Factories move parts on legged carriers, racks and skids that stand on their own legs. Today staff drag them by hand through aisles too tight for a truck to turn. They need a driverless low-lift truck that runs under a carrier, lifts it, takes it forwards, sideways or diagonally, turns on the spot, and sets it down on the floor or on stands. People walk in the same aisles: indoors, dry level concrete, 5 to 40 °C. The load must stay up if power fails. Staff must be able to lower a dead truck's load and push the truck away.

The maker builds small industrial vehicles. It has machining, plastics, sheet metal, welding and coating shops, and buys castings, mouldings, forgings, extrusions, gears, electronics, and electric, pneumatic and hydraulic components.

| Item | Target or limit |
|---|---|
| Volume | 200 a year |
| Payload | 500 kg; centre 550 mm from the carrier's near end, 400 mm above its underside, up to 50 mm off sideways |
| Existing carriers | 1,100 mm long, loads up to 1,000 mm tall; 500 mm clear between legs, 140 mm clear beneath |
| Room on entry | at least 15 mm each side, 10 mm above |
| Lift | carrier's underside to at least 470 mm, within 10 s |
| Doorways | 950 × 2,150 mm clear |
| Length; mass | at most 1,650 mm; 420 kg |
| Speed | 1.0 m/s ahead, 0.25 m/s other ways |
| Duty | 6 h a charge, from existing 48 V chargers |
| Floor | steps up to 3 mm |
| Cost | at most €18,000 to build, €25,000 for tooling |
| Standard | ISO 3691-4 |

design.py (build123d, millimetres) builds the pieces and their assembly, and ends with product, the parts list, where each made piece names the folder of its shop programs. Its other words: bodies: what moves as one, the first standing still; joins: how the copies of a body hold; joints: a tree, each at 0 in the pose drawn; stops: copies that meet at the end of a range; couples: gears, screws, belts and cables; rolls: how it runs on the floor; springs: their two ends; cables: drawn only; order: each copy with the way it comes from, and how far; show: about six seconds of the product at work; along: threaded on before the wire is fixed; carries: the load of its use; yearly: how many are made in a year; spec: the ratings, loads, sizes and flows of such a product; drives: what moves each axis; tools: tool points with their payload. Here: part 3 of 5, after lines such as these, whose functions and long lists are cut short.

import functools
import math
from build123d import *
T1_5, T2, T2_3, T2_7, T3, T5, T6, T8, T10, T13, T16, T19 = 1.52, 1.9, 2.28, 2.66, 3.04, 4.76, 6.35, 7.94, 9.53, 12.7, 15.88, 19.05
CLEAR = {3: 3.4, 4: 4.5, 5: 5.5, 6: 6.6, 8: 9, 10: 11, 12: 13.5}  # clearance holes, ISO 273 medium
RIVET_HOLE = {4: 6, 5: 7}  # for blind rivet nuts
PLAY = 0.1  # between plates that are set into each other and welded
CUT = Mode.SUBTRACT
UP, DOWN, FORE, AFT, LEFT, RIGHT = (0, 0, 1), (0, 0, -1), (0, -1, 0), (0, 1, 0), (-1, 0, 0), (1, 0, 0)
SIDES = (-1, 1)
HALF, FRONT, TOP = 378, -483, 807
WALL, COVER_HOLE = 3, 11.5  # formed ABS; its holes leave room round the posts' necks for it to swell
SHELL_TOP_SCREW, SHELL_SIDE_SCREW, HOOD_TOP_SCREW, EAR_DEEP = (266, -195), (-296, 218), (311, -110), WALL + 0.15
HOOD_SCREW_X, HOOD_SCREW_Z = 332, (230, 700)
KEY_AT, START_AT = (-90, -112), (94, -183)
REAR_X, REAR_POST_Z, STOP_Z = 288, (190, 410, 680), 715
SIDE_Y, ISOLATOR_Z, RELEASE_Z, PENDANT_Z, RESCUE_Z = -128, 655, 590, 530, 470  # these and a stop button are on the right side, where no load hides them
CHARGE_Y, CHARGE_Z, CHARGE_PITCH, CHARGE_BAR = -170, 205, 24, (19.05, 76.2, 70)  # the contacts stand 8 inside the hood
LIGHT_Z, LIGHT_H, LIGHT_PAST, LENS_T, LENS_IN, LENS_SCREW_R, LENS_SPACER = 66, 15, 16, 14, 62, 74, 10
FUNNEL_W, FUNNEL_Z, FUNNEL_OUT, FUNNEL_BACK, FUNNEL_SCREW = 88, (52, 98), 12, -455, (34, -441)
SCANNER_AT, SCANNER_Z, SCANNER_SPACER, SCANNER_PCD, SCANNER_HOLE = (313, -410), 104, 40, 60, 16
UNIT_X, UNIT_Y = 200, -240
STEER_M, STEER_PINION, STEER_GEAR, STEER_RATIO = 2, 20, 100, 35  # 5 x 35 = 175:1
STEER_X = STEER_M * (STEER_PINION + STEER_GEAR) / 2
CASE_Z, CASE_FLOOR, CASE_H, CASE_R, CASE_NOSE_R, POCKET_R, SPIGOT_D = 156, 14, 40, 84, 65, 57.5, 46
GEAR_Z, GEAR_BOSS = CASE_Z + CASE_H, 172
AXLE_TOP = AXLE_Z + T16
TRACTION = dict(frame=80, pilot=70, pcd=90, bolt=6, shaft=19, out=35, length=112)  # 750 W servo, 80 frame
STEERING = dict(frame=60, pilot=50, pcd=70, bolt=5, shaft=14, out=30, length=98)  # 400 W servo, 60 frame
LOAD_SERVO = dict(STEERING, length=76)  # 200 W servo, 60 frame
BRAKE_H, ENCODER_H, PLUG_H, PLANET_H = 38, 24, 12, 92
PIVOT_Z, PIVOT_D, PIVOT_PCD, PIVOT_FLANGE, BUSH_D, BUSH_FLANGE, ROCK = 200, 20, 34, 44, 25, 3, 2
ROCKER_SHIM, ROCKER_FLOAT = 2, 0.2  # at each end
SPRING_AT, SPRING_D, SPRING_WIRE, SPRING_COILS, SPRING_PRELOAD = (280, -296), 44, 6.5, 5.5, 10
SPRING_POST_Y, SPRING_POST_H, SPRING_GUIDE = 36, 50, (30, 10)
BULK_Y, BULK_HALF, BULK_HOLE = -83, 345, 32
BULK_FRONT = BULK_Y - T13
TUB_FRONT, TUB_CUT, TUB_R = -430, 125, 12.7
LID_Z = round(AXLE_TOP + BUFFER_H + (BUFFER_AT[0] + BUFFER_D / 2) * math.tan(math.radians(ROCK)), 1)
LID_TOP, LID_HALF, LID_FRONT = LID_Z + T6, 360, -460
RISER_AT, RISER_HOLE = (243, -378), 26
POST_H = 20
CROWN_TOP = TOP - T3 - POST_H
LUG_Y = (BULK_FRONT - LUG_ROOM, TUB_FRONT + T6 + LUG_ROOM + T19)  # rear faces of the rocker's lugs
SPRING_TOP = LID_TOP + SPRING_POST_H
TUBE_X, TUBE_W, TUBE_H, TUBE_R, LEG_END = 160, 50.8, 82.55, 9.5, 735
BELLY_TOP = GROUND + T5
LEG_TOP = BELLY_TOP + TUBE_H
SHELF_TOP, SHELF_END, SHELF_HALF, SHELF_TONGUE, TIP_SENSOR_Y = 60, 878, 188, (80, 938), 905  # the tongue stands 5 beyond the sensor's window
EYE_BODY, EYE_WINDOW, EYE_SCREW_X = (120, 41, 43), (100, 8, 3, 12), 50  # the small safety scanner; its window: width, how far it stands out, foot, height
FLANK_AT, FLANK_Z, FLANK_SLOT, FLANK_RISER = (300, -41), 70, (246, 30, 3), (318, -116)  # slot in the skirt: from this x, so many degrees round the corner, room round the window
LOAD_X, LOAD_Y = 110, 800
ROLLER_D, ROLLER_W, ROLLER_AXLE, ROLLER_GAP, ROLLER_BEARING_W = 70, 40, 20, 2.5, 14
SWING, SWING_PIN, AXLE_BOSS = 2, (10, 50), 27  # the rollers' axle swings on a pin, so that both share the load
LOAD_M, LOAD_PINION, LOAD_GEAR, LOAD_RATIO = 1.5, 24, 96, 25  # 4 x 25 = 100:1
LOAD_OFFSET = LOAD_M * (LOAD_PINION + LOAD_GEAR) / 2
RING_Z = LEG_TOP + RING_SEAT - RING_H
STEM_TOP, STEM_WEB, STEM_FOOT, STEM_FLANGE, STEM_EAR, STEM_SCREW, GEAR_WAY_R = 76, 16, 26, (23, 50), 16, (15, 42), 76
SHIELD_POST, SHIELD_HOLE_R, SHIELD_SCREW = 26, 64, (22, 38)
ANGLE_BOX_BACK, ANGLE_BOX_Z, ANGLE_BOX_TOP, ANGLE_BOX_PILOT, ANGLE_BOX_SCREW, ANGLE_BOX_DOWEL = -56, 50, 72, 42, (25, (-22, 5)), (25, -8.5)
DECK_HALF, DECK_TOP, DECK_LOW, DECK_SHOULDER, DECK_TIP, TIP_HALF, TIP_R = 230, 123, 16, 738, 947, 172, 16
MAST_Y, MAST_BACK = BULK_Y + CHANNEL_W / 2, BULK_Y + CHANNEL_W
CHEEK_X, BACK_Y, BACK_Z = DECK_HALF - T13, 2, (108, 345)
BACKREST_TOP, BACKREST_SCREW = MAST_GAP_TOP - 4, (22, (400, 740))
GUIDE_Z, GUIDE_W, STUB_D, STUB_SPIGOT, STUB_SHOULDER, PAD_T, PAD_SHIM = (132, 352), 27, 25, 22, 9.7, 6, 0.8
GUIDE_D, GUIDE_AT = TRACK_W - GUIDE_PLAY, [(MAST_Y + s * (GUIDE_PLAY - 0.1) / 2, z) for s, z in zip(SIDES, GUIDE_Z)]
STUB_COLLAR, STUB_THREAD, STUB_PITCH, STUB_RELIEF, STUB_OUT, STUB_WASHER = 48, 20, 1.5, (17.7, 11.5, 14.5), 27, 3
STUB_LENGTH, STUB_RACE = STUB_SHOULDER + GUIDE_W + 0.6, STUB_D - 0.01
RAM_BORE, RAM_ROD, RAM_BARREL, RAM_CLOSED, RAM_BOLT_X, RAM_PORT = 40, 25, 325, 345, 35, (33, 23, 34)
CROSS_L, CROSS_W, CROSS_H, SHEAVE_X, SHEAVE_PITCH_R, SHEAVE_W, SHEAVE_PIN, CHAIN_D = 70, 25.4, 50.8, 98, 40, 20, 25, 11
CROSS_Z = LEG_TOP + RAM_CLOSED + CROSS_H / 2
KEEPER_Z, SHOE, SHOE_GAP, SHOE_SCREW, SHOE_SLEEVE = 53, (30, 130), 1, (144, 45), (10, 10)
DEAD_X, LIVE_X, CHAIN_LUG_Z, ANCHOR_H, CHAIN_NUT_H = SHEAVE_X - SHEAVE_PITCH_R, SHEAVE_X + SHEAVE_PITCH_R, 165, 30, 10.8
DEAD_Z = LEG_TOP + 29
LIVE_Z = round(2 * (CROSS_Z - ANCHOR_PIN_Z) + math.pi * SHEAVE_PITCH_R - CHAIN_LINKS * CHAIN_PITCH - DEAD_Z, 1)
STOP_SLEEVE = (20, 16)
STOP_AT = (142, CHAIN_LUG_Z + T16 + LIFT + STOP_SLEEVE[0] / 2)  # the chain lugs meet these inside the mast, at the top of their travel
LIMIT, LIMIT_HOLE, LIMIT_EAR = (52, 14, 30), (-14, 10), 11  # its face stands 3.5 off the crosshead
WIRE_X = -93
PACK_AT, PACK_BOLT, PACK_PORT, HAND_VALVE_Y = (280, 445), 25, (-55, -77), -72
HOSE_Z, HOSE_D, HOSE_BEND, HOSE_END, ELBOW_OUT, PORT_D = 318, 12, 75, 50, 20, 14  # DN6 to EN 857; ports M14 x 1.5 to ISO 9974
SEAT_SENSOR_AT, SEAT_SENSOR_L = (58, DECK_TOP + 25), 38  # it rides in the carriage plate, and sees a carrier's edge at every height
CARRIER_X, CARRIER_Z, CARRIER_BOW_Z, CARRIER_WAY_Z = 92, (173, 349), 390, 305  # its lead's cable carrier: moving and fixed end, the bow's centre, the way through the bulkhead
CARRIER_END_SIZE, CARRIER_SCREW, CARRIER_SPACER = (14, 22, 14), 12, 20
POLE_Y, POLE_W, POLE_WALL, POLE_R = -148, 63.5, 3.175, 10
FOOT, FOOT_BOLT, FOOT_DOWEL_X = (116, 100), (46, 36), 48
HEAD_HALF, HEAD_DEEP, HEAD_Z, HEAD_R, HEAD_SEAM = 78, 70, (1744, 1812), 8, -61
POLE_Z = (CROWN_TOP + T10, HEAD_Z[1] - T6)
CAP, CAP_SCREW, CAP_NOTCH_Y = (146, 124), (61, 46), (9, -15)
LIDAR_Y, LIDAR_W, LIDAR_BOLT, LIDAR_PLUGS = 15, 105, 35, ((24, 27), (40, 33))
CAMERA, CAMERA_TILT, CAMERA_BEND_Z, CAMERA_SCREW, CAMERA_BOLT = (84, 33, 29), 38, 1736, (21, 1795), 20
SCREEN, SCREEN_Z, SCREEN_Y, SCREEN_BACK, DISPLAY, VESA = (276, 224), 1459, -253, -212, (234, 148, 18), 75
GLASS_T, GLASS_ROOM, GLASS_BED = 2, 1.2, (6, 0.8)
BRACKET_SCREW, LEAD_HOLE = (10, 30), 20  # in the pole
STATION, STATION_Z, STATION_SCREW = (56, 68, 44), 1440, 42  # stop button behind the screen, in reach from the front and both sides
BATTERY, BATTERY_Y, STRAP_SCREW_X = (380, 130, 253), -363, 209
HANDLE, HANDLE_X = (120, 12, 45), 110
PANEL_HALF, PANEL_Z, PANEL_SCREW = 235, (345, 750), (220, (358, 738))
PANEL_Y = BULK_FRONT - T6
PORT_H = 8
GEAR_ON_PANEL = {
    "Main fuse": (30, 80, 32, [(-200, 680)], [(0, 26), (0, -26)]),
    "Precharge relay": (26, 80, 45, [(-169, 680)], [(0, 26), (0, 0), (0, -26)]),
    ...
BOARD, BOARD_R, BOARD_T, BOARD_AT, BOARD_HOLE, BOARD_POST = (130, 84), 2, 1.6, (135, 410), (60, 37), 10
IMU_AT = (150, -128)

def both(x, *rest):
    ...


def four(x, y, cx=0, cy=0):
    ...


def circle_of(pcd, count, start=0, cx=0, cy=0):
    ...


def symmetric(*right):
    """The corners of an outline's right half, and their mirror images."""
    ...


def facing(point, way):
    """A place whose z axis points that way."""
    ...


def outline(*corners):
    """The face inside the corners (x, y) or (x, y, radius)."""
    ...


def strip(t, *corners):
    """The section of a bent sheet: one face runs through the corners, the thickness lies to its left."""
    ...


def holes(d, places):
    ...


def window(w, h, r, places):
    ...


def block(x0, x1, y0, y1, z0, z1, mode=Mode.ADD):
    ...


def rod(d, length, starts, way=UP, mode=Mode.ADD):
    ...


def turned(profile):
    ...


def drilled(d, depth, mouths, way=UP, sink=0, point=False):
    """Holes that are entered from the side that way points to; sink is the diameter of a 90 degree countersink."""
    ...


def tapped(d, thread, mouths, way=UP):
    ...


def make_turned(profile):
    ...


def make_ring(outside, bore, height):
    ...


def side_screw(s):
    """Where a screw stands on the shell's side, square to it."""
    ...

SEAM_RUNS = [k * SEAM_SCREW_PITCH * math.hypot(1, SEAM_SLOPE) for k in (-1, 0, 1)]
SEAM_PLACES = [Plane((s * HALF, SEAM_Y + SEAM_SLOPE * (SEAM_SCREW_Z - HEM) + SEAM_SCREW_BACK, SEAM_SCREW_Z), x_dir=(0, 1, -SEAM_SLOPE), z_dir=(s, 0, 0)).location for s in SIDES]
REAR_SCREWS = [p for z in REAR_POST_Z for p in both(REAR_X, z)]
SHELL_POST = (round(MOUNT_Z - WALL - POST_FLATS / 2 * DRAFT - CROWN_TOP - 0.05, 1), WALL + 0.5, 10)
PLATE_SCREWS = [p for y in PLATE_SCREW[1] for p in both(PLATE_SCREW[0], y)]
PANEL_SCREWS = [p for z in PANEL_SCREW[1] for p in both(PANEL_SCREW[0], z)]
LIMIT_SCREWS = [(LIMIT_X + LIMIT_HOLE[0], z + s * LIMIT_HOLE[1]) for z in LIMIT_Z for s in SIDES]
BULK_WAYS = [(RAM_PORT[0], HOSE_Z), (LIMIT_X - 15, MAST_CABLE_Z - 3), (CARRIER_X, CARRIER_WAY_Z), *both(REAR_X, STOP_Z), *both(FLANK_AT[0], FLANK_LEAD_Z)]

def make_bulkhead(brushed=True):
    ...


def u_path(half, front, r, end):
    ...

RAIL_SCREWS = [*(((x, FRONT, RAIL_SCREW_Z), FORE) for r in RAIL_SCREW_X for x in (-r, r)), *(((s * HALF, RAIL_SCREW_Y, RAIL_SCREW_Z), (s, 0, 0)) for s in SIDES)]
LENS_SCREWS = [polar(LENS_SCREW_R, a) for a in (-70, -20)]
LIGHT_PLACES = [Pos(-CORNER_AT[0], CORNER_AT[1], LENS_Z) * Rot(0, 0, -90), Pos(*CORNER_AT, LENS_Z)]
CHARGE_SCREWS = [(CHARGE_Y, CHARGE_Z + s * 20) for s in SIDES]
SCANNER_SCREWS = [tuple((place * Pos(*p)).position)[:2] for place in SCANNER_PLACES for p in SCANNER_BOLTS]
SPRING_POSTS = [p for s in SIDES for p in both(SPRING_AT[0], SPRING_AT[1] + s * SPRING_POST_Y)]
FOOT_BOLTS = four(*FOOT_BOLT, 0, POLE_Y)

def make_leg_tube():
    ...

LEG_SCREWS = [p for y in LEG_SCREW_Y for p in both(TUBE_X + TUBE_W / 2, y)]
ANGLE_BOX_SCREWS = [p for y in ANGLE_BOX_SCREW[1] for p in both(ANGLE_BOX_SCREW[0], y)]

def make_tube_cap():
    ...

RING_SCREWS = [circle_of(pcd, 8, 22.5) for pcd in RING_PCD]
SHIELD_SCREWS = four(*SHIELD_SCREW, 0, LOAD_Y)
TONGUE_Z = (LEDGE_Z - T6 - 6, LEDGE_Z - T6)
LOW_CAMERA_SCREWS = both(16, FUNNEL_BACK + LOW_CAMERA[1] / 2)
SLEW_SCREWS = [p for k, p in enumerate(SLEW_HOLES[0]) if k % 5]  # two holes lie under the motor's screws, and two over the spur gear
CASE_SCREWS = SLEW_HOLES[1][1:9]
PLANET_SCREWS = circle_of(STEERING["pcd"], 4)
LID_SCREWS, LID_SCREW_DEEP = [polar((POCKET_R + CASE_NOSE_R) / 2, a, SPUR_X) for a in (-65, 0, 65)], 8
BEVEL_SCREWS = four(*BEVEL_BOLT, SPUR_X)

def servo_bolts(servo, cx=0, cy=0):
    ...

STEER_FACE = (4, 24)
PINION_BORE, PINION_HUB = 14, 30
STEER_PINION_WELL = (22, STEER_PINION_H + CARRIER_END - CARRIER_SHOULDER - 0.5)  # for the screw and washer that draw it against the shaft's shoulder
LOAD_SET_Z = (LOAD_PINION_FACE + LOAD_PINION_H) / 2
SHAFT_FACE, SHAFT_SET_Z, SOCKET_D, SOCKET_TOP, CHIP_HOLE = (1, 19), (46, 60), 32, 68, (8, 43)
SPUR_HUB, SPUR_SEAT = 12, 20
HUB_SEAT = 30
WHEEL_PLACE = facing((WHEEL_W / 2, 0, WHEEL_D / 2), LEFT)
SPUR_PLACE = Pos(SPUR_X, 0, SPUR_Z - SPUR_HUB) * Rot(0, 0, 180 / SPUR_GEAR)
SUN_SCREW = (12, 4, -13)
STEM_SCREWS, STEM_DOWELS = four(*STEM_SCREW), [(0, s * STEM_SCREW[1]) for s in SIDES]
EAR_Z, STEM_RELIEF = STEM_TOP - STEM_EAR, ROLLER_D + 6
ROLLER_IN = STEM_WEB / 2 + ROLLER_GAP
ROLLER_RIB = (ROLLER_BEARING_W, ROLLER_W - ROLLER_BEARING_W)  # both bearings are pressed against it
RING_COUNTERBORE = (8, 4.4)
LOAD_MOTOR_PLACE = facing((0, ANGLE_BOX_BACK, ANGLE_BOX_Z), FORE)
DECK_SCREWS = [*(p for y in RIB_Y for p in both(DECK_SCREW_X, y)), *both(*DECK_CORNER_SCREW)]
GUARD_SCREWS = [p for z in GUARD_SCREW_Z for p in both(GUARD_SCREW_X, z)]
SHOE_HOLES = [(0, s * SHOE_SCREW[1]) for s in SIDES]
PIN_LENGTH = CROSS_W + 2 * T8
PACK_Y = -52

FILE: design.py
def make_power_pack():
    """Manifold on y = 0; the motor stands on it, and the tank hangs under it."""
    with BuildPart() as part:
        block(-45, 45, -96, 0, -25, 25)
        add(Pos(0, PACK_Y) * turned([(0, -140), (90, -140, 10), (90, -25), (0, -25)]))
        add(Pos(0, PACK_Y) * turned([(0, 25), (88, 25), (88, 40), (82, 40), (82, 165), (86, 165), (86, 180, 5), (0, 180)]))
        rod(10, 12, both(18, PACK_Y, 180))
        rod(30, 42, [(22, -96, 0)], FORE)  # lowering valve's coil
        rod(18, 16, [(-20, -96, 0)], FORE)  # relief valve
        rod(20, 24, [(45, HAND_VALVE_Y, 0)], RIGHT)  # valve for lowering by hand
        with BuildSketch(Plane.YZ.offset(69)), Locations((HAND_VALVE_Y, 0)):
            Circle(6)
            RegularPolygon(2.5, 6, major_radius=False, mode=CUT)
        extrude(amount=10)
        rod(22, 10, [(*PACK_PORT, 0)], RIGHT)
        rod(PORT_D, 13, [(*PACK_PORT, 0)], RIGHT, CUT)
        rod(20, 20, [(0, PACK_Y - 40, -45)], (0, -1, 0))  # filler and breather G3/8
        rod(10, 18, both(PACK_BOLT, 0, 0), FORE, CUT)
    return part.part


def make_hose_end(elbow=False):
    """A stud for the port, a swivel nut and the ferrule that is crimped on the hose."""
    out = Plane((0, 0, ELBOW_OUT), z_dir=(0, -1, 0)) if elbow else Plane.XY
    with BuildPart() as part:
        rod(PORT_D, 11, [(0, 0, 0)], DOWN)
        rod(14, ELBOW_OUT + 7, [(0, 0, 0)])
        with BuildSketch():
            RegularPolygon(19 / 2, 6, major_radius=False)
        extrude(amount=7)
        with BuildSketch(out):
            Circle(6)
        extrude(amount=HOSE_END)
        with BuildSketch(out.offset(10)):
            RegularPolygon(17 / 2, 6, major_radius=False)
        extrude(amount=13)
        with BuildSketch(out.offset(HOSE_END)):
            Circle(HOSE_D / 2 + 2.5)
        extrude(amount=-24)
    return part.part


# ================================================================ pole and head
POLE_FRONT = POLE_Y - POLE_W / 2
CAMERA_LEAD_Z, LIDAR_LEAD_Z = 1700, 1770


def make_pole():
    with BuildPart() as part:
        with BuildSketch(Plane.XY.offset(POLE_Z[0])):
            RectangleRounded(POLE_W, POLE_W, POLE_R)
            RectangleRounded(POLE_W - 2 * POLE_WALL, POLE_W - 2 * POLE_WALL, POLE_R - POLE_WALL, mode=CUT)
        extrude(amount=POLE_Z[1] - POLE_Z[0])
        drilled(LEAD_HOLE, POLE_WALL, [(0, -POLE_W / 2, z) for z in (SCREEN_Z, CAMERA_LEAD_Z)], FORE)
        drilled(RIVET_HOLE[5], POLE_WALL, [(x, -POLE_W / 2, z) for x, z in four(*BRACKET_SCREW, 0, SCREEN_Z)], FORE, sink=RIVET_HOLE[5] + 1)
        drilled(LEAD_HOLE, POLE_WALL, [(-POLE_W / 2, 0, LIDAR_LEAD_Z)], LEFT)
        drilled(LEAD_HOLE, POLE_WALL, [(POLE_W / 2, 0, STATION_Z)], RIGHT)
        drilled(RIVET_HOLE[5], POLE_WALL, [(POLE_W / 2, 0, STATION_Z + s * STATION_SCREW) for s in SIDES], RIGHT, sink=RIVET_HOLE[5] + 1)
    return part.part


STATION_SCREWS = [(0, s * STATION_SCREW) for s in SIDES]
STOP_HEAD = [(30, 0), (30, 10), (20, 10), (20, 16), (40, 16), (40, 28, 5), (0, 28)]


def make_stop_box():
    w, h, deep = STATION
    with BuildPart() as part:
        with BuildSketch():
            RectangleRounded(w, h, 6)
        extrude(amount=deep)
        with BuildSketch():
            RectangleRounded(24, 2 * STATION_SCREW + 16, 6)
            holes(CLEAR[5], STATION_SCREWS)
        extrude(amount=3)
        rod(LEAD_HOLE + 8, 12, [(0, 0, 0)], mode=CUT)
    return part.part


def make_pole_foot():
    with BuildPart() as part:
        with BuildSketch():
            RectangleRounded(*FOOT, 10)
            holes(48, [(0, 0)])
            holes(CLEAR[10], four(*FOOT_BOLT))
            holes(8.1, both(FOOT_DOWEL_X, 0))
        extrude(amount=T10)
    return part.part


LIDAR_SCREWS = four(LIDAR_BOLT, LIDAR_BOLT, 0, LIDAR_Y)
HEAD_LAP = 24


def make_head_plate():
    side, lap = HEAD_HALF - T2 - PLAY, -HEAD_DEEP + HEAD_LAP + 1
    with BuildPart() as part:
        with BuildSketch():
            add(outline(*symmetric((side - T2, -HEAD_DEEP + T2, HEAD_R - T2), (side - T2, lap), (side, lap), (side, HEAD_DEEP - T2, HEAD_R - T2))))
            holes(11, LIDAR_SCREWS)
            holes(CLEAR[5], four(*CAP_SCREW))
            window(22, 44, 6, [(-56, sum(CAP_NOTCH_Y) / 2)])
        extrude(amount=T6)
    return part.part


def make_head_box():
    with BuildPart() as part:
        with BuildSketch():
            add(strip(T2, (HEAD_HALF, HEAD_SEAM), (HEAD_HALF, HEAD_DEEP, HEAD_R), (-HEAD_HALF, HEAD_DEEP, HEAD_R), (-HEAD_HALF, HEAD_SEAM)))
        extrude(amount=HEAD_Z[1] - HEAD_Z[0])
    return part.part


def make_head_front():
    with BuildPart() as part:
        with BuildSketch():
            add(strip(T2, *u_path(HEAD_HALF - T2 - 0.1, -HEAD_DEEP, HEAD_R, HEAD_LAP - HEAD_DEEP)))
        extrude(amount=HEAD_Z[1] - HEAD_Z[0])
        drilled(RIVET_HOLE[4], T2, both(CAMERA_SCREW[0], -HEAD_DEEP, CAMERA_SCREW[1] - HEAD_Z[0]), FORE, sink=RIVET_HOLE[4] + 1)
    return part.part


def make_lidar_plate():
    with BuildPart() as part:
        with BuildSketch():
            RectangleRounded(*CAP, 7)
            window(56, 16, 5, [(-CAP[0] / 2, y) for y in CAP_NOTCH_Y])
            holes(CLEAR[5], LIDAR_SCREWS)
            holes(5, four(*CAP_SCREW))
        extrude(amount=T13)
    return part.part


LIDAR_BASE, LIDAR_PLUG = 54, 52


def make_lidar():
    with BuildPart() as part:
        block(-LIDAR_W / 2, LIDAR_W / 2, -LIDAR_W / 2, LIDAR_W / 2, 2.5, LIDAR_BASE)
        fillet(part.edges().filter_by(Axis.Z), 2)
        rod(16, 2.5, [(*p, 0) for p in four(LIDAR_BOLT, LIDAR_BOLT)])
        rod(5, 10, [(*p, 0) for p in four(LIDAR_BOLT, LIDAR_BOLT)], mode=CUT)
        for y, z in LIDAR_PLUGS:
            rod(11, LIDAR_PLUG, [(-LIDAR_W / 2, y, z)], LEFT)
            rod(14, 16, [(-LIDAR_W / 2, y, z)], LEFT)
        rod(3.5, 1, [(x, -LIDAR_W / 2, z) for x, z in ((-23, 35), (-23, 13), (33, 24))], AFT, CUT)  # status lamps
    return part.part


LIDAR_WINDOW = [(0, LIDAR_BASE), (72, LIDAR_BASE), (72, LIDAR_BASE + 5), (95, LIDAR_BASE + 28), (0, LIDAR_BASE + 28)]
LIDAR_CAP = [(0, LIDAR_BASE + 28), (98, LIDAR_BASE + 28), (98, LIDAR_BASE + 31, 1), (66, LIDAR_BASE + 36), (0, LIDAR_BASE + 36)]
HEAD_FRONT = POLE_Y - HEAD_DEEP
CAMERA_WAY = (math.sin(math.radians(CAMERA_TILT)), -math.cos(math.radians(CAMERA_TILT)))  # down along its back, in y and z
CAMERA_PLACE = Plane((0, HEAD_FRONT - T2_3 + CAMERA_WAY[0] * (CAMERA[1] / 2 + 4), CAMERA_BEND_Z + CAMERA_WAY[1] * (CAMERA[1] / 2 + 4)), x_dir=RIGHT, z_dir=(0, CAMERA_WAY[1], -CAMERA_WAY[0])).location


def make_camera_bracket():
    face, tab = HEAD_FRONT - T2_3, CAMERA[1] - 2
    with BuildPart() as part:
        with BuildSketch(Plane.YZ):
            add(strip(T2_3, (face, HEAD_Z[1] - 6), (face, CAMERA_BEND_Z, 2 * T2_3 + 1), (face + CAMERA_WAY[0] * tab, CAMERA_BEND_Z + CAMERA_WAY[1] * tab)))
        extrude(amount=30, both=True)
        block(-47, 47, face, HEAD_FRONT, HEAD_Z[0] + 6, HEAD_Z[1] - 6)
        with BuildSketch(Plane.XZ.offset(-HEAD_FRONT)):
            with Locations(*both(*CAMERA_SCREW)):
                SlotOverall(11, CLEAR[4], rotation=90)
        extrude(amount=T2_3, mode=CUT)
        with Locations(*[CAMERA_PLACE * Pos(*p) for p in both(CAMERA_BOLT, 0)]):
            Cylinder(CLEAR[4] / 2, 3 * T2_3, mode=CUT)
    return part.part


def make_camera():
    w, h, deep = CAMERA
    with BuildPart() as part:
        with BuildSketch():
            RectangleRounded(w, h, 6)
        extrude(amount=deep)
        chamfer(part.edges().group_by(Axis.Z)[-1], 2.5)
        rod(11, 1, [(x, 0, deep) for x in (-24, 14)], DOWN, CUT)
        rod(4, 8, both(CAMERA_BOLT, 0, 0), mode=CUT)
        rod(8, 30, [(-w / 2 + 7, -h / 2 + 4, 14)], (0, CAMERA_WAY[1], CAMERA_WAY[0]))  # plug
    return part.part


def make_screen_bracket():
    deep, half = POLE_FRONT - SCREEN_BACK, 23
    with BuildPart() as part:
        with BuildSketch():
            add(strip(T2_3, (VESA / 2 + 10, T2_3 - deep), (half, T2_3 - deep, T2_3 + 0.5), (half, 0, 2 * T2_3 + 0.5), (-half, 0, 2 * T2_3 + 0.5), (-half, T2_3 - deep, T2_3 + 0.5), (-VESA / 2 - 10, T2_3 - deep)))
        extrude(amount=VESA / 2 + 10, both=True)
        drilled(LEAD_HOLE, T2_3, [(0, 0, 0)], AFT)
        drilled(CLEAR[5], T2_3, [(x, 0, z) for x, z in four(*BRACKET_SCREW)], AFT)
        drilled(CLEAR[4], T2_3, [(x, -deep, z) for x, z in four(VESA / 2, VESA / 2)], FORE)  # VESA 75
    return part.part


SCREEN_DEEP = SCREEN_BACK - SCREEN_Y
GLASS_SEAT = SCREEN_DEEP - 3


def make_screen():
    """Its back lies on z = 0."""
    (w, h), chin = SCREEN, 37
    with BuildPart() as part:
        with BuildSketch(Plane.XY.offset(12)):
            add(outline(*symmetric((w / 2 - 4, -h / 2, 14), (w / 2 - 4, chin - h / 2 - 4), (w / 2, chin - h / 2), (w / 2, h / 2, 10))))
        extrude(amount=SCREEN_DEEP - 12)
        with BuildSketch():
            RectangleRounded(w - 50, h - 50, 15)
        extrude(amount=12)
        block(-w / 2, -w / 2 + 30, 2, 88, 7, 12)  # port cover
        rod(9, 30, [(-w / 2, -80, 10)], RIGHT)  # power button
        with BuildSketch(Plane.XY.offset(GLASS_SEAT)), Locations((0, DISPLAY[2])):
            Rectangle(DISPLAY[0] + 2 * GLASS_ROOM, DISPLAY[1] + 2 * GLASS_ROOM)
        extrude(amount=SCREEN_DEEP - GLASS_SEAT, mode=CUT)
        rod(4, 9, [(*p, 0) for p in four(VESA / 2, VESA / 2)], mode=CUT)
    return part.part


def make_display():
    with BuildPart() as part:
        with BuildSketch(Plane.XY.offset(GLASS_SEAT + GLASS_BED[1])), Locations((0, DISPLAY[2])):
            Rectangle(*DISPLAY[:2])
        extrude(amount=GLASS_T)
    return part.part


def make_display_tape():
    with BuildPart() as part:
        with BuildSketch(Plane.XY.offset(GLASS_SEAT)), Locations((0, DISPLAY[2])):
            Rectangle(*DISPLAY[:2])
            Rectangle(DISPLAY[0] - 2 * GLASS_BED[0], DISPLAY[1] - 2 * GLASS_BED[0], mode=CUT)
        extrude(amount=GLASS_BED[1])
    return part.part


# ================================================================ electrics
BATTERY_Z = LID_TOP + T2_3
BATTERY_POSTS = {"minus": -100, "data": 20, "plus": 70, "charge plus": 110, "charge minus": 150}


def make_battery():
    w, deep, h = BATTERY
    with BuildPart() as part:
        Box(w, deep, h, align=(Align.CENTER, Align.CENTER, Align.MIN))
        fillet(part.edges(), 6)
        rod(16, 12, [(x, 45, h) for x in BATTERY_POSTS.values()])
        with BuildSketch(Plane.XZ.offset(-HANDLE[1] / 2)), Locations(*both(HANDLE_X, h)):
            add(strip(10, (HANDLE[0] / 2, 0), (HANDLE[0] / 2, HANDLE[2], 16), (-HANDLE[0] / 2, HANDLE[2], 16), (-HANDLE[0] / 2, 0)))
        extrude(amount=HANDLE[1])
    return part.part


def make_battery_tray():
    half = BATTERY[1] / 2 + 0.5 + T2_3
    with BuildPart() as part:
        with BuildSketch(Plane.YZ):
            add(strip(T2_3, *u_path(half, 0, 2 * T2_3 + 0.5, 22)))
        extrude(amount=STRAP_SCREW_X + 15, both=True)
        drilled(CLEAR[6], T2_3, both(STRAP_SCREW_X, 0, T2_3))
    return part.part


def make_battery_strap():
    half, top, end = BATTERY[0] / 2 + 0.5 + T2_3, BATTERY[2] + T2_3, STRAP_SCREW_X + 15
    with BuildPart() as part:
        with BuildSketch(Plane.XZ):
            add(strip(T2_3, (end, T2_3), (half, T2_3, T2_3 + 0.5), (half, top, 2 * T2_3 + 0.5), (-half, top, 2 * T2_3 + 0.5), (-half, T2_3, T2_3 + 0.5), (-end, T2_3)))
        extrude(amount=28, both=True)
        with BuildSketch(Plane.XY.offset(top)), Locations(*both(HANDLE_X, 0)):  # the battery's handles stand through these
            RectangleRounded(HANDLE[0] + 4, HANDLE[1] + 4, 2)
        extrude(amount=-T2_3, mode=CUT)
        drilled(CLEAR[6], T2_3, both(STRAP_SCREW_X, 0, T2_3))
    return part.part


def ear_holes(name):
    w, h = GEAR_ON_PANEL[name][:2]
    return [(x, s * (h / 2 + 6)) for s in SIDES for x in ((-w / 2 + 15, w / 2 - 15) if w > 120 else (0,))]


DEVICE_SCREWS = [(x + dx, z + dz) for name, row in GEAR_ON_PANEL.items() for x, z in row[3] for dx, dz in ear_holes(name)]
BOARD_SCREWS = four(*BOARD_HOLE, *BOARD_AT)


def make_panel():
    """Lies flat on the bulkhead, which takes the drivers' heat to the open mast."""
    with BuildPart() as part:
        with BuildSketch(Plane.XZ):
            add(outline(*symmetric(*((PANEL_HALF, z, 6) for z in PANEL_Z))))
            holes(CLEAR[6], PANEL_SCREWS)
            holes(4, DEVICE_SCREWS)
            holes(3, BOARD_SCREWS)
        extrude(amount=T6)
    return part.part


def make_device(name):
    """A bought unit for the panel: its case on two flanges, with keyed sockets on the face."""
    w, h, deep, _, sockets = GEAR_ON_PANEL[name]
    with BuildPart() as part:
        with BuildSketch():
            RectangleRounded(w, h + 24, 3)
            holes(CLEAR[4], ear_holes(name))
        extrude(amount=2)
        with BuildSketch(Plane.XY.offset(2)):
            RectangleRounded(w, h, 3)
        extrude(amount=deep - 2)
        if w >= 100 and name != "Busbar":
            with Locations((0, 8 * (name == "Servo driver"), deep)):  # cooling ribs
                with GridLocations(6, 1, 9, 1):
                    Box(3, h / 2 - 14, 8, mode=CUT)
        with BuildSketch(Plane.XY.offset(deep)):
            with Locations(*sockets):
                RectangleRounded(13, 11, 2)
        extrude(amount=PORT_H)
    return part.part


def make_board():
    with BuildPart() as part:
        with BuildSketch():
            RectangleRounded(*BOARD, BOARD_R)
            holes(3.2, four(*BOARD_HOLE))
        extrude(amount=BOARD_T)
    return part.part


def make_imu():
    with BuildPart() as part:
        block(-19, 19, -19, 19, 0, 20)
        block(-32, 32, -8, 8, 0, 3)
        rod(CLEAR[4], 3, both(26, 0, 0), mode=CUT)
    return part.part


ANTENNA = [(0, -T13 - 4), (10, -T13 - 4), (10, 0), (40, 0), (40, 14, 4), (0, 14)]
CONTACT, TERMINAL_Z = (22, 96), 50


def make_charge_block():
    with BuildPart() as part:
        Box(*CHARGE_BAR, align=(Align.MIN, Align.CENTER, Align.CENTER))
        drilled(CLEAR[5], CHARGE_BAR[0], [(CHARGE_BAR[0], y - CHARGE_Y, z - CHARGE_Z) for y, z in CHARGE_SCREWS], RIGHT)
        tapped(4, 12, [(CHARGE_BAR[0], y, z) for y, z in four(CHARGE_PITCH, 26)], RIGHT)
    return part.part


def make_charge_contact():
    with BuildPart() as part:
        with BuildSketch(Plane.YZ):
            add(outline(*symmetric((CONTACT[0] / 2, -35, 3), (CONTACT[0] / 2, CONTACT[1] - 35, 3))))
            holes(CLEAR[5], [(0, TERMINAL_Z)])  # for the cable's ring lug
        extrude(amount=T3)
        drilled(CLEAR[4], T3, [(T3, 0, s * 26) for s in SIDES], RIGHT, sink=2.24 * 4)
    return part.part


# panel-mounted parts: z = 0 is the panel's outer face, the thread runs from there inwards
def panel_part(d, length, head):
    return [(0, -length), (d - 1.5, -length), (d - 1.5, -18), (d, -18), (d, 0), *head]


STOP_BUTTON = panel_part(22, 45, STOP_HEAD)
ISOLATOR = panel_part(22, 55, [(46, 0), (46, 8, 2), (30, 8), (30, 24, 3), (0, 24)])
SOUNDER = panel_part(22, 45, [(30, 0), (30, 12, 2), (8, 12), (8, 6), (0, 6)])
SEAT_SENSOR = panel_part(18, SEAT_SENSOR_L, [(24, 0), (24, 4, 1), (0, 4)])
KEY_SWITCH = panel_part(19, 26, [(25, 0), (25, 2, 1), (0, 2)])
START_BUTTON = panel_part(16, 26, [(20, 0), (20, 2, 1), (14, 2), (14, 3), (0, 3)])
RELEASE_SWITCH = panel_part(19, 26, [(25, 0), (25, 3, 1), (17, 3), (17, 12, 1), (0, 12)])
PENDANT_SOCKET = panel_part(16, 26, [(22, 0), (22, 3), (19, 3), (19, 14, 1), (0, 14)])


# ================================================================ standard parts
CAP_HEAD = {3: (5.5, 2.5), 4: (7, 3), 5: (8.5, 4), 6: (10, 5), 8: (13, 6), 10: (16, 8)}  # head, key
BUTTON_HEAD = {3: (5.7, 2), 4: (7.6, 2.5), 5: (9.5, 3), 6: (10.5, 4), 8: (14, 5)}


@functools.cache
def make_screw(standard, d, length):
    tip = [(0, -length), (d, -length, 0.1 * d)]
    if standard == "ISO4762":
        top, size, profile = d, CAP_HEAD[d][1], [*tip, (d, 0), (CAP_HEAD[d][0], 0), (CAP_HEAD[d][0], d, 0.08 * d), (0, d)]
    elif standard == "ISO7380":
        head, size = BUTTON_HEAD[d]
        top, profile = 0.55 * d, [*tip, (d, 0), (head, 0), (head, 0.08 * d), (0.9 * head, 0.22 * d), (0.68 * head, 0.42 * d), (0.42 * head, 0.55 * d), (0, 0.55 * d)]
    elif standard == "ISO10642":
        top, size, profile = 0, BUTTON_HEAD[d][1], [*tip, (d, -0.62 * d), (2.24 * d, 0), (0, 0)]
    else:
        top, size, profile = 0, d / 2, [*tip, (d, 0), (0, 0)]
    with BuildPart() as part:
        add(turned(profile))
        with BuildSketch(Plane.XY.offset(top)):
            RegularPolygon(size / 2, 6, major_radius=False)
        extrude(amount=-0.4 * d, mode=CUT)
    return part.part


def make_nut(d, flats, height):
    with BuildPart() as part:
        with BuildSketch():
            RegularPolygon(flats / 2, 6, major_radius=False)
            Circle(d / 2, mode=CUT)
        extrude(amount=height)
    return part.part


def make_dowel(d, length):
    return make_turned([(0, 0), (d, 0, d / 10), (d, length, d / 10), (0, length)])


def make_pull_dowel(d, length):
    """Its upper end is tapped M4 for a puller."""
    return make_turned([(0, 0), (d, 0, d / 10), (d, length, 0.3), (4, length), (4, length - 8), (0, length - 8)])


def make_standoff(d, flats, length, stud):
    """Hexagon spacer on z = 0, with a stud under it and a tapped hole in its top."""
    with BuildPart() as part:
        with BuildSketch():
            RegularPolygon(flats / 2, 6, major_radius=False)
        extrude(amount=length)
        rod(d, stud, [(0, 0, 0)], DOWN)
        rod(d, min(length - 2, 2.5 * d), [(0, 0, length)], DOWN, CUT)
    return part.part


def make_rivet_nut(d, length, wall):
    """As set: a small sunk head on z = 0, and the bulge behind the wall."""
    hole = RIVET_HOLE[d]
    return make_turned([(d, -length), (hole, -length), (hole, -wall - 1.5), (hole + 2, -wall - 1.5), (hole + 2, -wall), (hole, -wall), (hole, -0.5), (hole + 1, 0), (d, 0)])


def make_grommet(hole, panel):
    return make_turned([(hole - 6, -1.5), (hole + 2, -1.5, 0.5), (hole + 2, 0), (hole, 0), (hole, panel), (hole + 5, panel), (hole + 5, panel + 2, 1), (hole - 6, panel + 2)])


def make_bearing(bore, outside, width):
    """Inner and outer ring of a ball bearing."""
    between = bore + 0.32 * (outside - bore)
    return make_ring(between, bore, width), make_ring(outside, between + 0.2, width)


# ================================================================ places
UNITS = [Pos(-UNIT_X, UNIT_Y, 0) * Rot(0, 0, 180), Pos(UNIT_X, UNIT_Y, 0)]
LOADS = [Pos(s * LOAD_X, LOAD_Y, 0) for s in SIDES]
MOTORS = [u * Pos(0, 0, AXLE_TOP) for u in UNITS]
PLANETS = [u * Pos(-STEER_X, 0, AXLE_TOP) for u in UNITS]
STEER_MOTORS = [p * Pos(0, 0, PLANET_H) for p in PLANETS]
STEER_PINIONS = [u * Pos(-STEER_X, 0, GEAR_Z + STEER_FACE[0]) * Rot(0, 0, 180 / STEER_PINION) for u in UNITS]
PINION_SHAFTS = [u * Pos(0, 0, CASE_Z + CASE_FLOOR) for u in UNITS]
ANGLE_BOXES = [u * Pos(0, -LOAD_OFFSET, 0) for u in LOADS]
LOAD_MOTORS = [b * LOAD_MOTOR_PLACE for b in ANGLE_BOXES]
LOAD_PINIONS = [b * Pos(0, 0, STEM_TOP - 0.5) * Rot(0, 0, 180 / LOAD_PINION) for b in ANGLE_BOXES]
ROLLERS = [u * facing((s * ROLLER_IN, 0, ROLLER_D / 2), (s, 0, 0)) for u in LOADS for s in SIDES]
GUIDES = [facing((s * CHEEK_X, *p), (-s, 0, 0)) for s in SIDES for p in GUIDE_AT]
SHEAVE_PINS = [facing((s * SHEAVE_X, MAST_Y - PIN_LENGTH / 2, CROSS_Z), AFT) for s in SIDES]
PIVOTS = [facing((0, LUG_Y[0] - T19, PIVOT_Z), AFT), facing((0, TUB_FRONT - T13, PIVOT_Z), AFT)]
BUSHES = [facing((0, BULK_FRONT - BUSH_FLANGE, PIVOT_Z), AFT), facing((0, LUG_Y[1] - T19 - BUSH_FLANGE, PIVOT_Z), AFT)]
ANCHORS = [Pos(s * x, MAST_Y, z) for x, z in ((DEAD_X, DEAD_Z), (LIVE_X, LIVE_Z)) for s in SIDES]
LIDAR_PLACE = Pos(0, POLE_Y + LIDAR_Y, HEAD_Z[1] + T13)
SCREEN_PLACE = facing((0, SCREEN_BACK, SCREEN_Z), FORE)
CHARGE_X = BULK_HALF + CHARGE_BAR[0]
TERMINALS = [facing((CHARGE_X + T3, CHARGE_Y + s * CHARGE_PITCH, CHARGE_Z + TERMINAL_Z), RIGHT) for s in SIDES]
TOP_PLATE_Z = TOP - T3
SHELL_WASHER_Z = CROWN_TOP + sum(SHELL_POST[:2])
FLANKS = [Pos(*p, FLANK_Z) * Rot(0, 180, 0) for p in both(*FLANK_AT)]
CARRIER_ENDS = [facing((CARRIER_X, BACK_Y - CARRIER_SPACER, CARRIER_Z[0]), FORE), facing((CARRIER_X, BULK_Y, CARRIER_Z[1]), AFT)]
SWINGS = [u * facing((0, 0, ROLLER_D / 2), AFT) for u in LOADS]
SPRING_CAPS = [Pos(*p, SPRING_TOP) for p in both(*SPRING_AT)]
SPRING_GUIDES = [*(Pos(*p, AXLE_TOP) for p in both(*SPRING_AT)), *(cap * facing((0, 0, 0), DOWN) for cap in SPRING_CAPS)]
SHOE_Y = MAST_Y + CROSS_W / 2 + T8
SHOES = [facing((s * SHOE_SCREW[0], SHOE_Y, CROSS_Z), AFT) * Rot(0, 0, 90 - 90 * s) for s in SIDES]
SHIELD_Z = LEG_TOP - SHIELD_POST - T2_3
RAM_PORT_AT = (RAM_PORT[0], MAST_Y + RAM_PORT[1], LEG_TOP + RAM_PORT[2])
PACK_PORT_AT = (PACK_AT[0] + PACK_PORT[0], BULK_FRONT + PACK_PORT[1], PACK_AT[1])
STATION_PLACE = facing((POLE_W / 2, POLE_Y, STATION_Z), RIGHT)
BEARINGS = {"6204": make_bearing(20, 47, ROLLER_BEARING_W), "6205": make_bearing(25, 52, 15)}


def on(frames, points, z, way=UP):
    """Places at height z over the points, in each of the frames."""
    return [f * facing((*p, z), way) for f in frames for p in points]


def on_wall(points, y, way):
    return [facing((x, y, z), way) for x, z in points]


HERE = [Location()]
CAP_SCREW_STD, BUTTON, SUNK, SET = "ISO4762", "ISO7380", "ISO10642", "ISO4026"
SCREWS = {  # standard, thread, length, places; those on wheels, gears, shafts and the lift are set with thread locker, as is the ram's rod
    "Slewing screw": (SUNK, 5, 30, on(UNITS, SLEW_SCREWS, AXLE_TOP - 0.5)),
    "Case screw": (CAP_SCREW_STD, 5, 60, on(UNITS, CASE_SCREWS, CASE_Z, DOWN)),
    "Case lid screw": (SUNK, 3, 10, on(UNITS, LID_SCREWS, GEAR_Z + T3)),
    "Bevel screw": (CAP_SCREW_STD, 6, 22, on(UNITS, BEVEL_SCREWS, CASE_Z - 10, DOWN)),
    "Spur screw": (BUTTON, 6, 16, [u * SPUR_PLACE * Pos(0, 0, SPUR_SEAT + 2) for u in UNITS]),
    "Wheel screw": (CAP_SCREW_STD, 8, 20, [u * WHEEL_PLACE * Pos(0, 0, HUB_SEAT + 3) for u in UNITS]),
    "Shaft set screw": (SET, 6, 8, [p * facing((1 - TRACTION["shaft"] / 2 - 8, 0, z), LEFT) for p in PINION_SHAFTS for z in SHAFT_SET_Z]),
    "Traction motor screw": (CAP_SCREW_STD, 6, 22, on(MOTORS, servo_bolts(TRACTION), 10)),
    "Planet screw": (CAP_SCREW_STD, 5, 25, on(PLANETS, PLANET_SCREWS, 12)),
    "Steering motor screw": (CAP_SCREW_STD, 5, 16, on(STEER_MOTORS, servo_bolts(STEERING), 8)),
    "Pinion screw": (BUTTON, 5, 12, on(STEER_PINIONS, [(0, 0)], STEER_PINION_WELL[1] - 2, DOWN)),
    "Spring guide screw": (CAP_SCREW_STD, 8, 20, on(SPRING_GUIDES, [(0, 0)], SPRING_GUIDE[1])),
    "Spring cap screw": (CAP_SCREW_STD, 8, 80, on(HERE, SPRING_POSTS, SPRING_TOP + T13)),  # long enough to start while the spring is free
    "Pivot screw": (CAP_SCREW_STD, 5, 16, on(PIVOTS, circle_of(PIVOT_PCD, 3), -6, DOWN)),
    "Seat screw": (CAP_SCREW_STD, 4, 20, on(LOADS, RING_SCREWS[1], RING_Z + RING_COUNTERBORE[1], DOWN)),
    "Ring screw": (SUNK, 4, 25, on(LOADS, RING_SCREWS[0], STEM_TOP + 0.5, DOWN)),
    "Stem screw": (CAP_SCREW_STD, 6, 25, on(LOADS, STEM_SCREWS, EAR_Z, DOWN)),
    "Shield screw": (BUTTON, 4, 8, on(HERE, SHIELD_SCREWS, SHIELD_Z, DOWN)),
    "Roller screw": (BUTTON, 8, 16, [r * Pos(0, 0, ROLLER_W + 2) for r in ROLLERS]),
    "Load motor screw": (CAP_SCREW_STD, 5, 16, on(LOAD_MOTORS, servo_bolts(LOAD_SERVO), 8)),
    "Load set screw": (SET, 6, 8, [p * facing((-PINION_HUB / 2, 0, LOAD_SET_Z), LEFT) for p in LOAD_PINIONS]),
    "Angle box screw": (SUNK, 5, 50, on(ANGLE_BOXES, ANGLE_BOX_SCREWS, LEG_TOP + T13 - 0.5)),
    "Tip sensor screw": (CAP_SCREW_STD, 4, 50, on(HERE, both(EYE_SCREW_X, TIP_SENSOR_Y), SHELF_TOP + EYE_BODY[2])),
    "Flank screw": (CAP_SCREW_STD, 4, 50, on(FLANKS, both(EYE_SCREW_X, 0), EYE_BODY[2])),
    "Leg cover screw": (BUTTON, 5, 8, on(HERE, LEG_SCREWS, LEG_TOP + T1_5)),
    "Deck screw": (SUNK, 8, 16, on(HERE, DECK_SCREWS, DECK_TOP)),
    "Sun screw": (CAP_SCREW_STD, 4, 12, [m * facing(SUN_SCREW, AFT) for m in (*STEER_MOTORS, *LOAD_MOTORS)]),
    "Stop screw": (CAP_SCREW_STD, 8, 25, on_wall(both(*STOP_AT), BULK_Y + STOP_SLEEVE[1], AFT)),
    "Backrest screw": (BUTTON, 6, 12, [facing((s * (CHEEK_X - T2), BACKREST_SCREW[0], z), (-s, 0, 0)) for s in SIDES for z in BACKREST_SCREW[1]]),
    "Keeper screw": (CAP_SCREW_STD, 6, 40, on_wall(both(SHEAVE_X, CROSS_Z + KEEPER_Z), MAST_Y - PIN_LENGTH / 2, FORE)),
    "Shoe screw": (BUTTON, 8, 20, on(SHOES, SHOE_HOLES, SHOE_SLEEVE[1])),
    "Rod screw": (CAP_SCREW_STD, 8, 20, [Pos(0, MAST_Y, CROSS_Z + CROSS_H / 2 + 3)]),
    "Moving end screw": (CAP_SCREW_STD, 4, 30, on(CARRIER_ENDS[:1], both(CARRIER_SCREW, 0), 3)),
    "Fixed end screw": (CAP_SCREW_STD, 4, 10, on(CARRIER_ENDS[1:], both(CARRIER_SCREW, 0), 3)),

    "Pad screw": (SUNK, 8, 20, [g * Pos(0, 0, STUB_LENGTH + PAD_SHIM + PAD_T - 0.5) for g in GUIDES]),
    "Sheave screw": (BUTTON, 8, 16, [p * Pos(0, 0, PIN_LENGTH + 3) for p in SHEAVE_PINS]),
    "Ram screw": (CAP_SCREW_STD, 8, 25, on(HERE, both(RAM_BOLT_X, MAST_Y), LEG_TOP + 12)),
    "Encoder screw": (CAP_SCREW_STD, 5, 12, on(HERE, [(WIRE_X, MAST_Y + s * 28) for s in SIDES], LEG_TOP + 3)),
    "Limit screw": (BUTTON, 4, 16, on_wall(LIMIT_SCREWS, BULK_Y + LIMIT_EAR, AFT)),
    "Pack screw": (CAP_SCREW_STD, 10, 25, on_wall([(PACK_AT[0] + s * PACK_BOLT, PACK_AT[1]) for s in SIDES], BULK_Y, AFT)),
    "Guard screw": (BUTTON, 5, 8, on_wall(GUARD_SCREWS, MAST_BACK + T1_5, AFT)),
    "Rail screw": (BUTTON, 4, 8, [facing(Vector(p) + Vector(way) * T2_7, way) for p, way in RAIL_SCREWS]),
    "Lens screw": (CAP_SCREW_STD, 4, 30, on(LIGHT_PLACES, LENS_SCREWS, 0, DOWN)),
    "Funnel screw": (CAP_SCREW_STD, 4, 12, on(HERE, both(*FUNNEL_SCREW), TONGUE_Z[0], DOWN)),
    "Low camera screw": (SUNK, 3, 12, on(HERE, LOW_CAMERA_SCREWS, TONGUE_Z[1] - 0.5)),
    "Scanner screw": (CAP_SCREW_STD, 5, 55, on(HERE, SCANNER_SCREWS, LID_TOP)),
    "Strap screw": (CAP_SCREW_STD, 6, 12, on(HERE, both(STRAP_SCREW_X, BATTERY_Y), BATTERY_Z + T2_3)),
    "IMU screw": (CAP_SCREW_STD, 4, 10, on(HERE, [(IMU_AT[0] + s * 26, IMU_AT[1]) for s in SIDES], LID_TOP + 3)),
    "Panel screw": (BUTTON, 5, 14, on_wall(PANEL_SCREWS, PANEL_Y, FORE)),
    "Device screw": (BUTTON, 4, 8, on_wall(DEVICE_SCREWS, PANEL_Y - 2, FORE)),
    "Board screw": (BUTTON, 3, 6, on_wall(BOARD_SCREWS, PANEL_Y - BOARD_POST - BOARD_T, FORE)),
    "Charge block screw": (BUTTON, 5, 25, [facing((CHARGE_X, y, z), RIGHT) for y, z in CHARGE_SCREWS]),
    "Contact screw": (SUNK, 4, 12, [facing((CHARGE_X + T3, y, z), RIGHT) for y, z in four(CHARGE_PITCH, 26, CHARGE_Y, CHARGE_Z)]),
    "Terminal screw": (BUTTON, 5, 10, TERMINALS),
    "Stop box screw": (BUTTON, 5, 14, on([STATION_PLACE], STATION_SCREWS, 3)),
    "Foot screw": (CAP_SCREW_STD, 10, 20, on(HERE, FOOT_BOLTS, POLE_Z[0])),
    "Lidar screw": (CAP_SCREW_STD, 5, 20, on([Pos(0, POLE_Y)], LIDAR_SCREWS, HEAD_Z[1], DOWN)),
    "Lidar plate screw": (CAP_SCREW_STD, 5, 16, on([Pos(0, POLE_Y)], four(*CAP_SCREW), POLE_Z[1], DOWN)),
    "Camera screw": (BUTTON, 4, 8, on([CAMERA_PLACE], both(CAMERA_BOLT, 0), -T2_3, DOWN)),
    "Camera bracket screw": (BUTTON, 4, 12, on_wall(both(*CAMERA_SCREW), HEAD_FRONT - T2_3, FORE)),
    "Screen bracket screw": (BUTTON, 5, 14, on_wall(four(*BRACKET_SCREW, 0, SCREEN_Z), POLE_FRONT - T2_3, FORE)),
    "Screen screw": (BUTTON, 4, 8, on_wall(four(VESA / 2, VESA / 2, 0, SCREEN_Z), SCREEN_BACK + T2_3, AFT)),
    "Hood flange screw": (BUTTON, 5, 12, on_wall([p for z in HOOD_SCREW_Z for p in both(HOOD_SCREW_X, z)], BULK_Y + T3, AFT)),
    "Seam screw": (SUNK, 3, 8, on(SEAM_PLACES, [(0, run) for run in SEAM_RUNS], 0)),
    "Top screw": (SUNK, 4, 10, on(HERE, [*both(*HOOD_TOP_SCREW), *PLATE_SCREWS], TOP)),
    "Rear cover screw": (BUTTON, 6, 16, on_wall(REAR_SCREWS, 1.6, AFT)),
    "Shell top screw": (BUTTON, 6, 10, on(HERE, both(*SHELL_TOP_SCREW), SHELL_WASHER_Z + 1.6)),
    "Shell side screw": (BUTTON, 5, 10, [side_screw(s) for s in SIDES]),
}
RINGS = {  # what is bought, outside, bore, height, places
    "Spur washer": ("shaft end washer 6.4 x 24 x 2", 24, 6.4, 2, [u * SPUR_PLACE * Pos(0, 0, SPUR_SEAT) for u in UNITS]),
    "Wheel washer": ("shaft end washer 8.4 x 36 x 3", 36, 8.4, 3, [u * WHEEL_PLACE * Pos(0, 0, HUB_SEAT) for u in UNITS]),
    "Pinion washer": ("shaft end washer 5.3 x 20 x 2", 20, 5.3, 2, on(STEER_PINIONS, [(0, 0)], STEER_PINION_WELL[1], DOWN)),
    "Rocker shim": ("DIN 988 shim 20 x 28 x 2", 28, 20.1, ROCKER_SHIM, [b * Pos(0, 0, -ROCKER_SHIM) for b in BUSHES]),  # picked from 0.5 to 4 to suit the welded chassis
    "Spring guide": ("spacer 8.4 x 30 x 10", SPRING_GUIDE[0], 8.4, SPRING_GUIDE[1], SPRING_GUIDES),
    "Spring post": ("spacer 8.4 x 16 x 50", 16, 8.4, SPRING_POST_H, on(HERE, SPRING_POSTS, LID_TOP)),
    "Chain keeper": ("spacer 6.4 x 10 x 25.4", 10, 6.4, CROSS_W, on_wall(both(SHEAVE_X, CROSS_Z + KEEPER_Z), MAST_Y - CROSS_W / 2, AFT)),
    "Shoe sleeve": ("spacer 8.2 x 10 x 10", SHOE_SLEEVE[0], 8.2, SHOE_SLEEVE[1], on(SHOES, SHOE_HOLES, 0)),  # it takes the screw's preload off the acetal
    "Roller spacer": ("bearing spacer 20.1 x 26 x 12", 26, 20.1, ROLLER_RIB[1] - ROLLER_RIB[0], [r * Pos(0, 0, ROLLER_RIB[0]) for r in ROLLERS]),
    "Roller washer": ("shaft end washer 8.4 x 28 x 2", 28, 8.4, 2, [r * Pos(0, 0, ROLLER_W) for r in ROLLERS]),
    "Stub washer": ("ISO 7089 washer 21 x 37 x 3, 300 HV", 37, 21, STUB_WASHER, [g * facing((0, 0, -T13), DOWN) for g in GUIDES]),
    "Rod washer": ("shaft end washer 8.4 x 24 x 3", 24, 8.4, 3, [Pos(0, MAST_Y, CROSS_Z + CROSS_H / 2)]),
    "Carrier spacer": ("spacer 4.3 x 8 x 20", 8, 4.3, CARRIER_SPACER, on(CARRIER_ENDS[:1], both(CARRIER_SCREW, 0), -CARRIER_SPACER)),
    "Pad shim": ("shim 8.4 x 24 x 0.8", 24, 8.4, PAD_SHIM, [g * Pos(0, 0, STUB_LENGTH) for g in GUIDES]),  # picked from 0.2 to 1.2 for 0.5 of play to the welded channel
    "Sheave washer": ("shaft end washer 8.4 x 32 x 3", 32, 8.4, 3, [p * Pos(0, 0, PIN_LENGTH) for p in SHEAVE_PINS]),
    "Needle bearing": ("needle bearing HK2526 25 x 32 x 26", 32, 25.03, 26, [g * Pos(0, 0, STUB_SHOULDER + 0.8) for g in GUIDES]),
    "Lift stop": ("spacer 8.4 x 20 x 16", STOP_SLEEVE[0], 8.4, STOP_SLEEVE[1], on_wall(both(*STOP_AT), BULK_Y, AFT)),
    "Lens spacer": ("spacer 4.3 x 8 x 10", 8, 4.3, LENS_SPACER, on(LIGHT_PLACES, LENS_SCREWS, LENS_T)),
    "Scanner spacer": ("spacer 5.3 x 12 x 40", 12, 5.3, SCANNER_SPACER, on(HERE, SCANNER_SCREWS, LID_Z - SCANNER_SPACER)),
    "Rear cover washer": ("ISO 7093 large washer 6.4 x 18 x 1.6", 18, 6.4, 1.6, on_wall(REAR_SCREWS, 0, AFT)),
    "Shell washer": ("ISO 7093 large washer 6.4 x 18 x 1.6", 18, 6.4, 1.6, on(HERE, both(*SHELL_TOP_SCREW), SHELL_WASHER_Z)),
    "Side sleeve": ("spacer 5.2 x 6.4 x 3.15", 6.4, 5.2, EAR_DEEP, [side_screw(s) * Pos(0, 0, -EAR_DEEP) for s in SIDES]),  # it takes the screw's preload off the shell
}
POSTS = {  # thread, across flats, length, stud, places
    "Top post": (4, 8, POST_H, 8, on(HERE, [*both(*HOOD_TOP_SCREW), *PLATE_SCREWS], CROWN_TOP)),
    "Board post": (3, 5.5, BOARD_POST, 5, on_wall(BOARD_SCREWS, PANEL_Y, FORE)),
    "Shield post": (4, 7, SHIELD_POST, 8, on(HERE, SHIELD_SCREWS, LEG_TOP, DOWN)),
}
DOWELS = {  # diameter, length, what each is pressed into, places
    "Foot dowel": (8, 16, "Crown plate", on(HERE, both(FOOT_DOWEL_X, POLE_Y), CROWN_TOP - 8)),
    "Stem dowel": (6, 20, "Wheel stem", on(LOADS, STEM_DOWELS, STEM_TOP - 11)),
    "Swing pin": (*SWING_PIN, "Wheel stem", [s * Pos(0, 0, -SWING_PIN[1] / 2) for s in SWINGS]),
    "Angle box dowel": (6, 20, "Seat plate", on(ANGLE_BOXES, both(*ANGLE_BOX_DOWEL), LEG_TOP + T13 - 20)),
}
CONTROLS = {  # what is bought, profile, thread, finish, the panel's thickness, places
    "Stop button": ("emergency stop button 22 mm, 2 NC, turn to release", STOP_BUTTON, 22, "#c81e14 plastic", T3, [facing((-REAR_X, 0, STOP_Z), AFT), facing((HALF, SIDE_Y, STOP_Z), RIGHT)]),
    "Isolator": ("battery isolator switch 48 V 100 A", ISOLATOR, 22, "#c81e14 plastic", T3, [facing((HALF, SIDE_Y, ISOLATOR_Z), RIGHT)]),
    "Release switch": ("brake release key switch 19 mm 24 V 3 A, own supply, off, outside supply", RELEASE_SWITCH, 19, "black plastic", T3, [facing((HALF, SIDE_Y, RELEASE_Z), RIGHT)]),
    "Pendant socket": ("pendant socket M16, 8 poles, with cap", PENDANT_SOCKET, 16, "#4a4a4c plastic", T3, [facing((HALF, SIDE_Y, PENDANT_Z), RIGHT)]),
    "Rescue socket": ("24 V inlet M16, 2 poles, keyed, 5 A, with cap", PENDANT_SOCKET, 16, "#4a4a4c plastic", T3, [facing((HALF, SIDE_Y, RESCUE_Z), RIGHT)]),
    "Pallet sensor": ("photoelectric sensor M18 24 V, short, side lead, background cut off at 50 mm", SEAT_SENSOR, 18, "black plastic", T10, on_wall([SEAT_SENSOR_AT], BACK_Y + T10, AFT)),
    "Speaker": ("warning sounder 22 mm 24 V 3 W, 95 dB", SOUNDER, 22, "black plastic", WALL, on_wall([(REAR_X, STOP_Z)], 0, AFT)),
    "Key switch": ("key switch 19 mm 60 V 1 A, two poles", KEY_SWITCH, 19, "black plastic", T3, on(HERE, [KEY_AT], TOP)),
    "Start button": ("start and reset button 16 mm 24 V 1 A, lit", START_BUTTON, 16, "#1c2a38 plastic", T3, on(HERE, [START_AT], TOP)),
}
GROMMETS = {  # hole, panel, what it sits in, places
    "Screen grommet": (LEAD_HOLE, POLE_WALL + T2_3, "Pole-1", on_wall([(0, SCREEN_Z)], POLE_FRONT + POLE_WALL, FORE)),
    "Pole grommet": (LEAD_HOLE, POLE_WALL, "Pole-1", [facing((0, POLE_FRONT + POLE_WALL, CAMERA_LEAD_Z), FORE), facing((POLE_WALL - POLE_W / 2, POLE_Y, LIDAR_LEAD_Z), LEFT),
                                                     STATION_PLACE * Pos(0, 0, -POLE_WALL)]),
    "Scanner grommet": (SCANNER_HOLE, T6, "Tub lid-1", on(HERE, [*both(*SCANNER_AT), *both(*FLANK_RISER)], LID_Z)),
    "Riser grommet": (RISER_HOLE, T6, "Tub lid-1", on(HERE, both(*RISER_AT), LID_Z)),
    "Bulkhead grommet": (BULK_HOLE, T13, "Bulkhead-1", on_wall(BULK_WAYS, BULK_FRONT, AFT)),
}
RIVET_NUTS = {  # thread, length as set, wall, what it sits in, places
    "Screen rivet nut": (5, 11.5, POLE_WALL, "Pole-1", on_wall(four(*BRACKET_SCREW, 0, SCREEN_Z), POLE_FRONT, FORE)),
    "Camera rivet nut": (4, 9.5, T2, "Head front-1", on_wall(both(*CAMERA_SCREW), HEAD_FRONT, FORE)),
    "Stop box rivet nut": (5, 11.5, POLE_WALL, "Pole-1", on([STATION_PLACE], STATION_SCREWS, 0)),
}
ANCHOR_NUTS = [Pos(s * x, MAST_Y, z) for x, z in ((DEAD_X, LEG_TOP), (LIVE_X, CHAIN_LUG_Z + T16)) for s in SIDES]  # these lock the anchors
CHAIN_NUTS = [Pos(s * LIVE_X, MAST_Y, CHAIN_LUG_Z - CHAIN_NUT_H) for s in SIDES]  # these carry the deck, and level it

ROLLER_BEARINGS = [r * Pos(0, 0, z) for r in ROLLERS for z in (0, ROLLER_RIB[1])]
PLACES = {name: row[-1] for table in (SCREWS, RINGS, POSTS, DOWELS, CONTROLS, GROMMETS, RIVET_NUTS) for name, row in table.items()}
PLACES |= {"Roller bearing inner": ROLLER_BEARINGS, "Roller bearing outer": ROLLER_BEARINGS, "Load roller": ROLLERS,
           "Rear post": on_wall(REAR_SCREWS, BULK_Y, AFT), "Shell post": on(HERE, both(*SHELL_TOP_SCREW), CROWN_TOP), "Stub nut": [g * facing((0, 0, -T13 - STUB_WASHER), DOWN) for g in GUIDES]}


def at_each(places, part):
    return [place * part for place in places]


def screws(name):
    return at_each(PLACES[name], make_screw(*SCREWS[name][:3]))


def rings(name):
    return at_each(PLACES[name], make_ring(*RINGS[name][1:4]))


def posts(name):
    return at_each(PLACES[name], make_standoff(*POSTS[name][:4]))


def dowels(name):
    return at_each(PLACES[name], make_dowel(*DOWELS[name][:2]))


def grommets(name):
    return at_each(PLACES[name], make_grommet(*GROMMETS[name][:2]))


def rivet_nuts(name):
    return at_each(PLACES[name], make_rivet_nut(*RIVET_NUTS[name][:3]))


def controls(name):
    return at_each(PLACES[name], make_turned(CONTROLS[name][1]))


def control_nuts(name):
    _, _, d, _, panel, places = CONTROLS[name]
    return at_each([p * Pos(0, 0, -panel - 3.5) for p in places], make_nut(d, d + 4, 3.5))


def devices(name):
    return at_each(on_wall(GEAR_ON_PANEL[name][3], PANEL_Y, FORE), make_device(name))


def shifted(places, z, turn=0):
    return [p * Pos(0, 0, z) * Rot(0, 0, turn) for p in places]


if __name__ == "__main__":
    assembly = Compound(children=[
        Pos(0, BULK_Y, 0) * make_bulkhead(),  # Bulkhead-1
        *at_each([Pos(s * (TUBE_X + TUBE_W / 2), 0, BELLY_TOP + TUBE_H / 2) for s in SIDES], make_leg_tube()),  # Leg tube
        *at_each([Pos(s * (TUBE_X + TUBE_W / 2), LEG_END, BELLY_TOP + TUBE_H / 2) for s in SIDES], make_tube_cap()),  # Tube cap
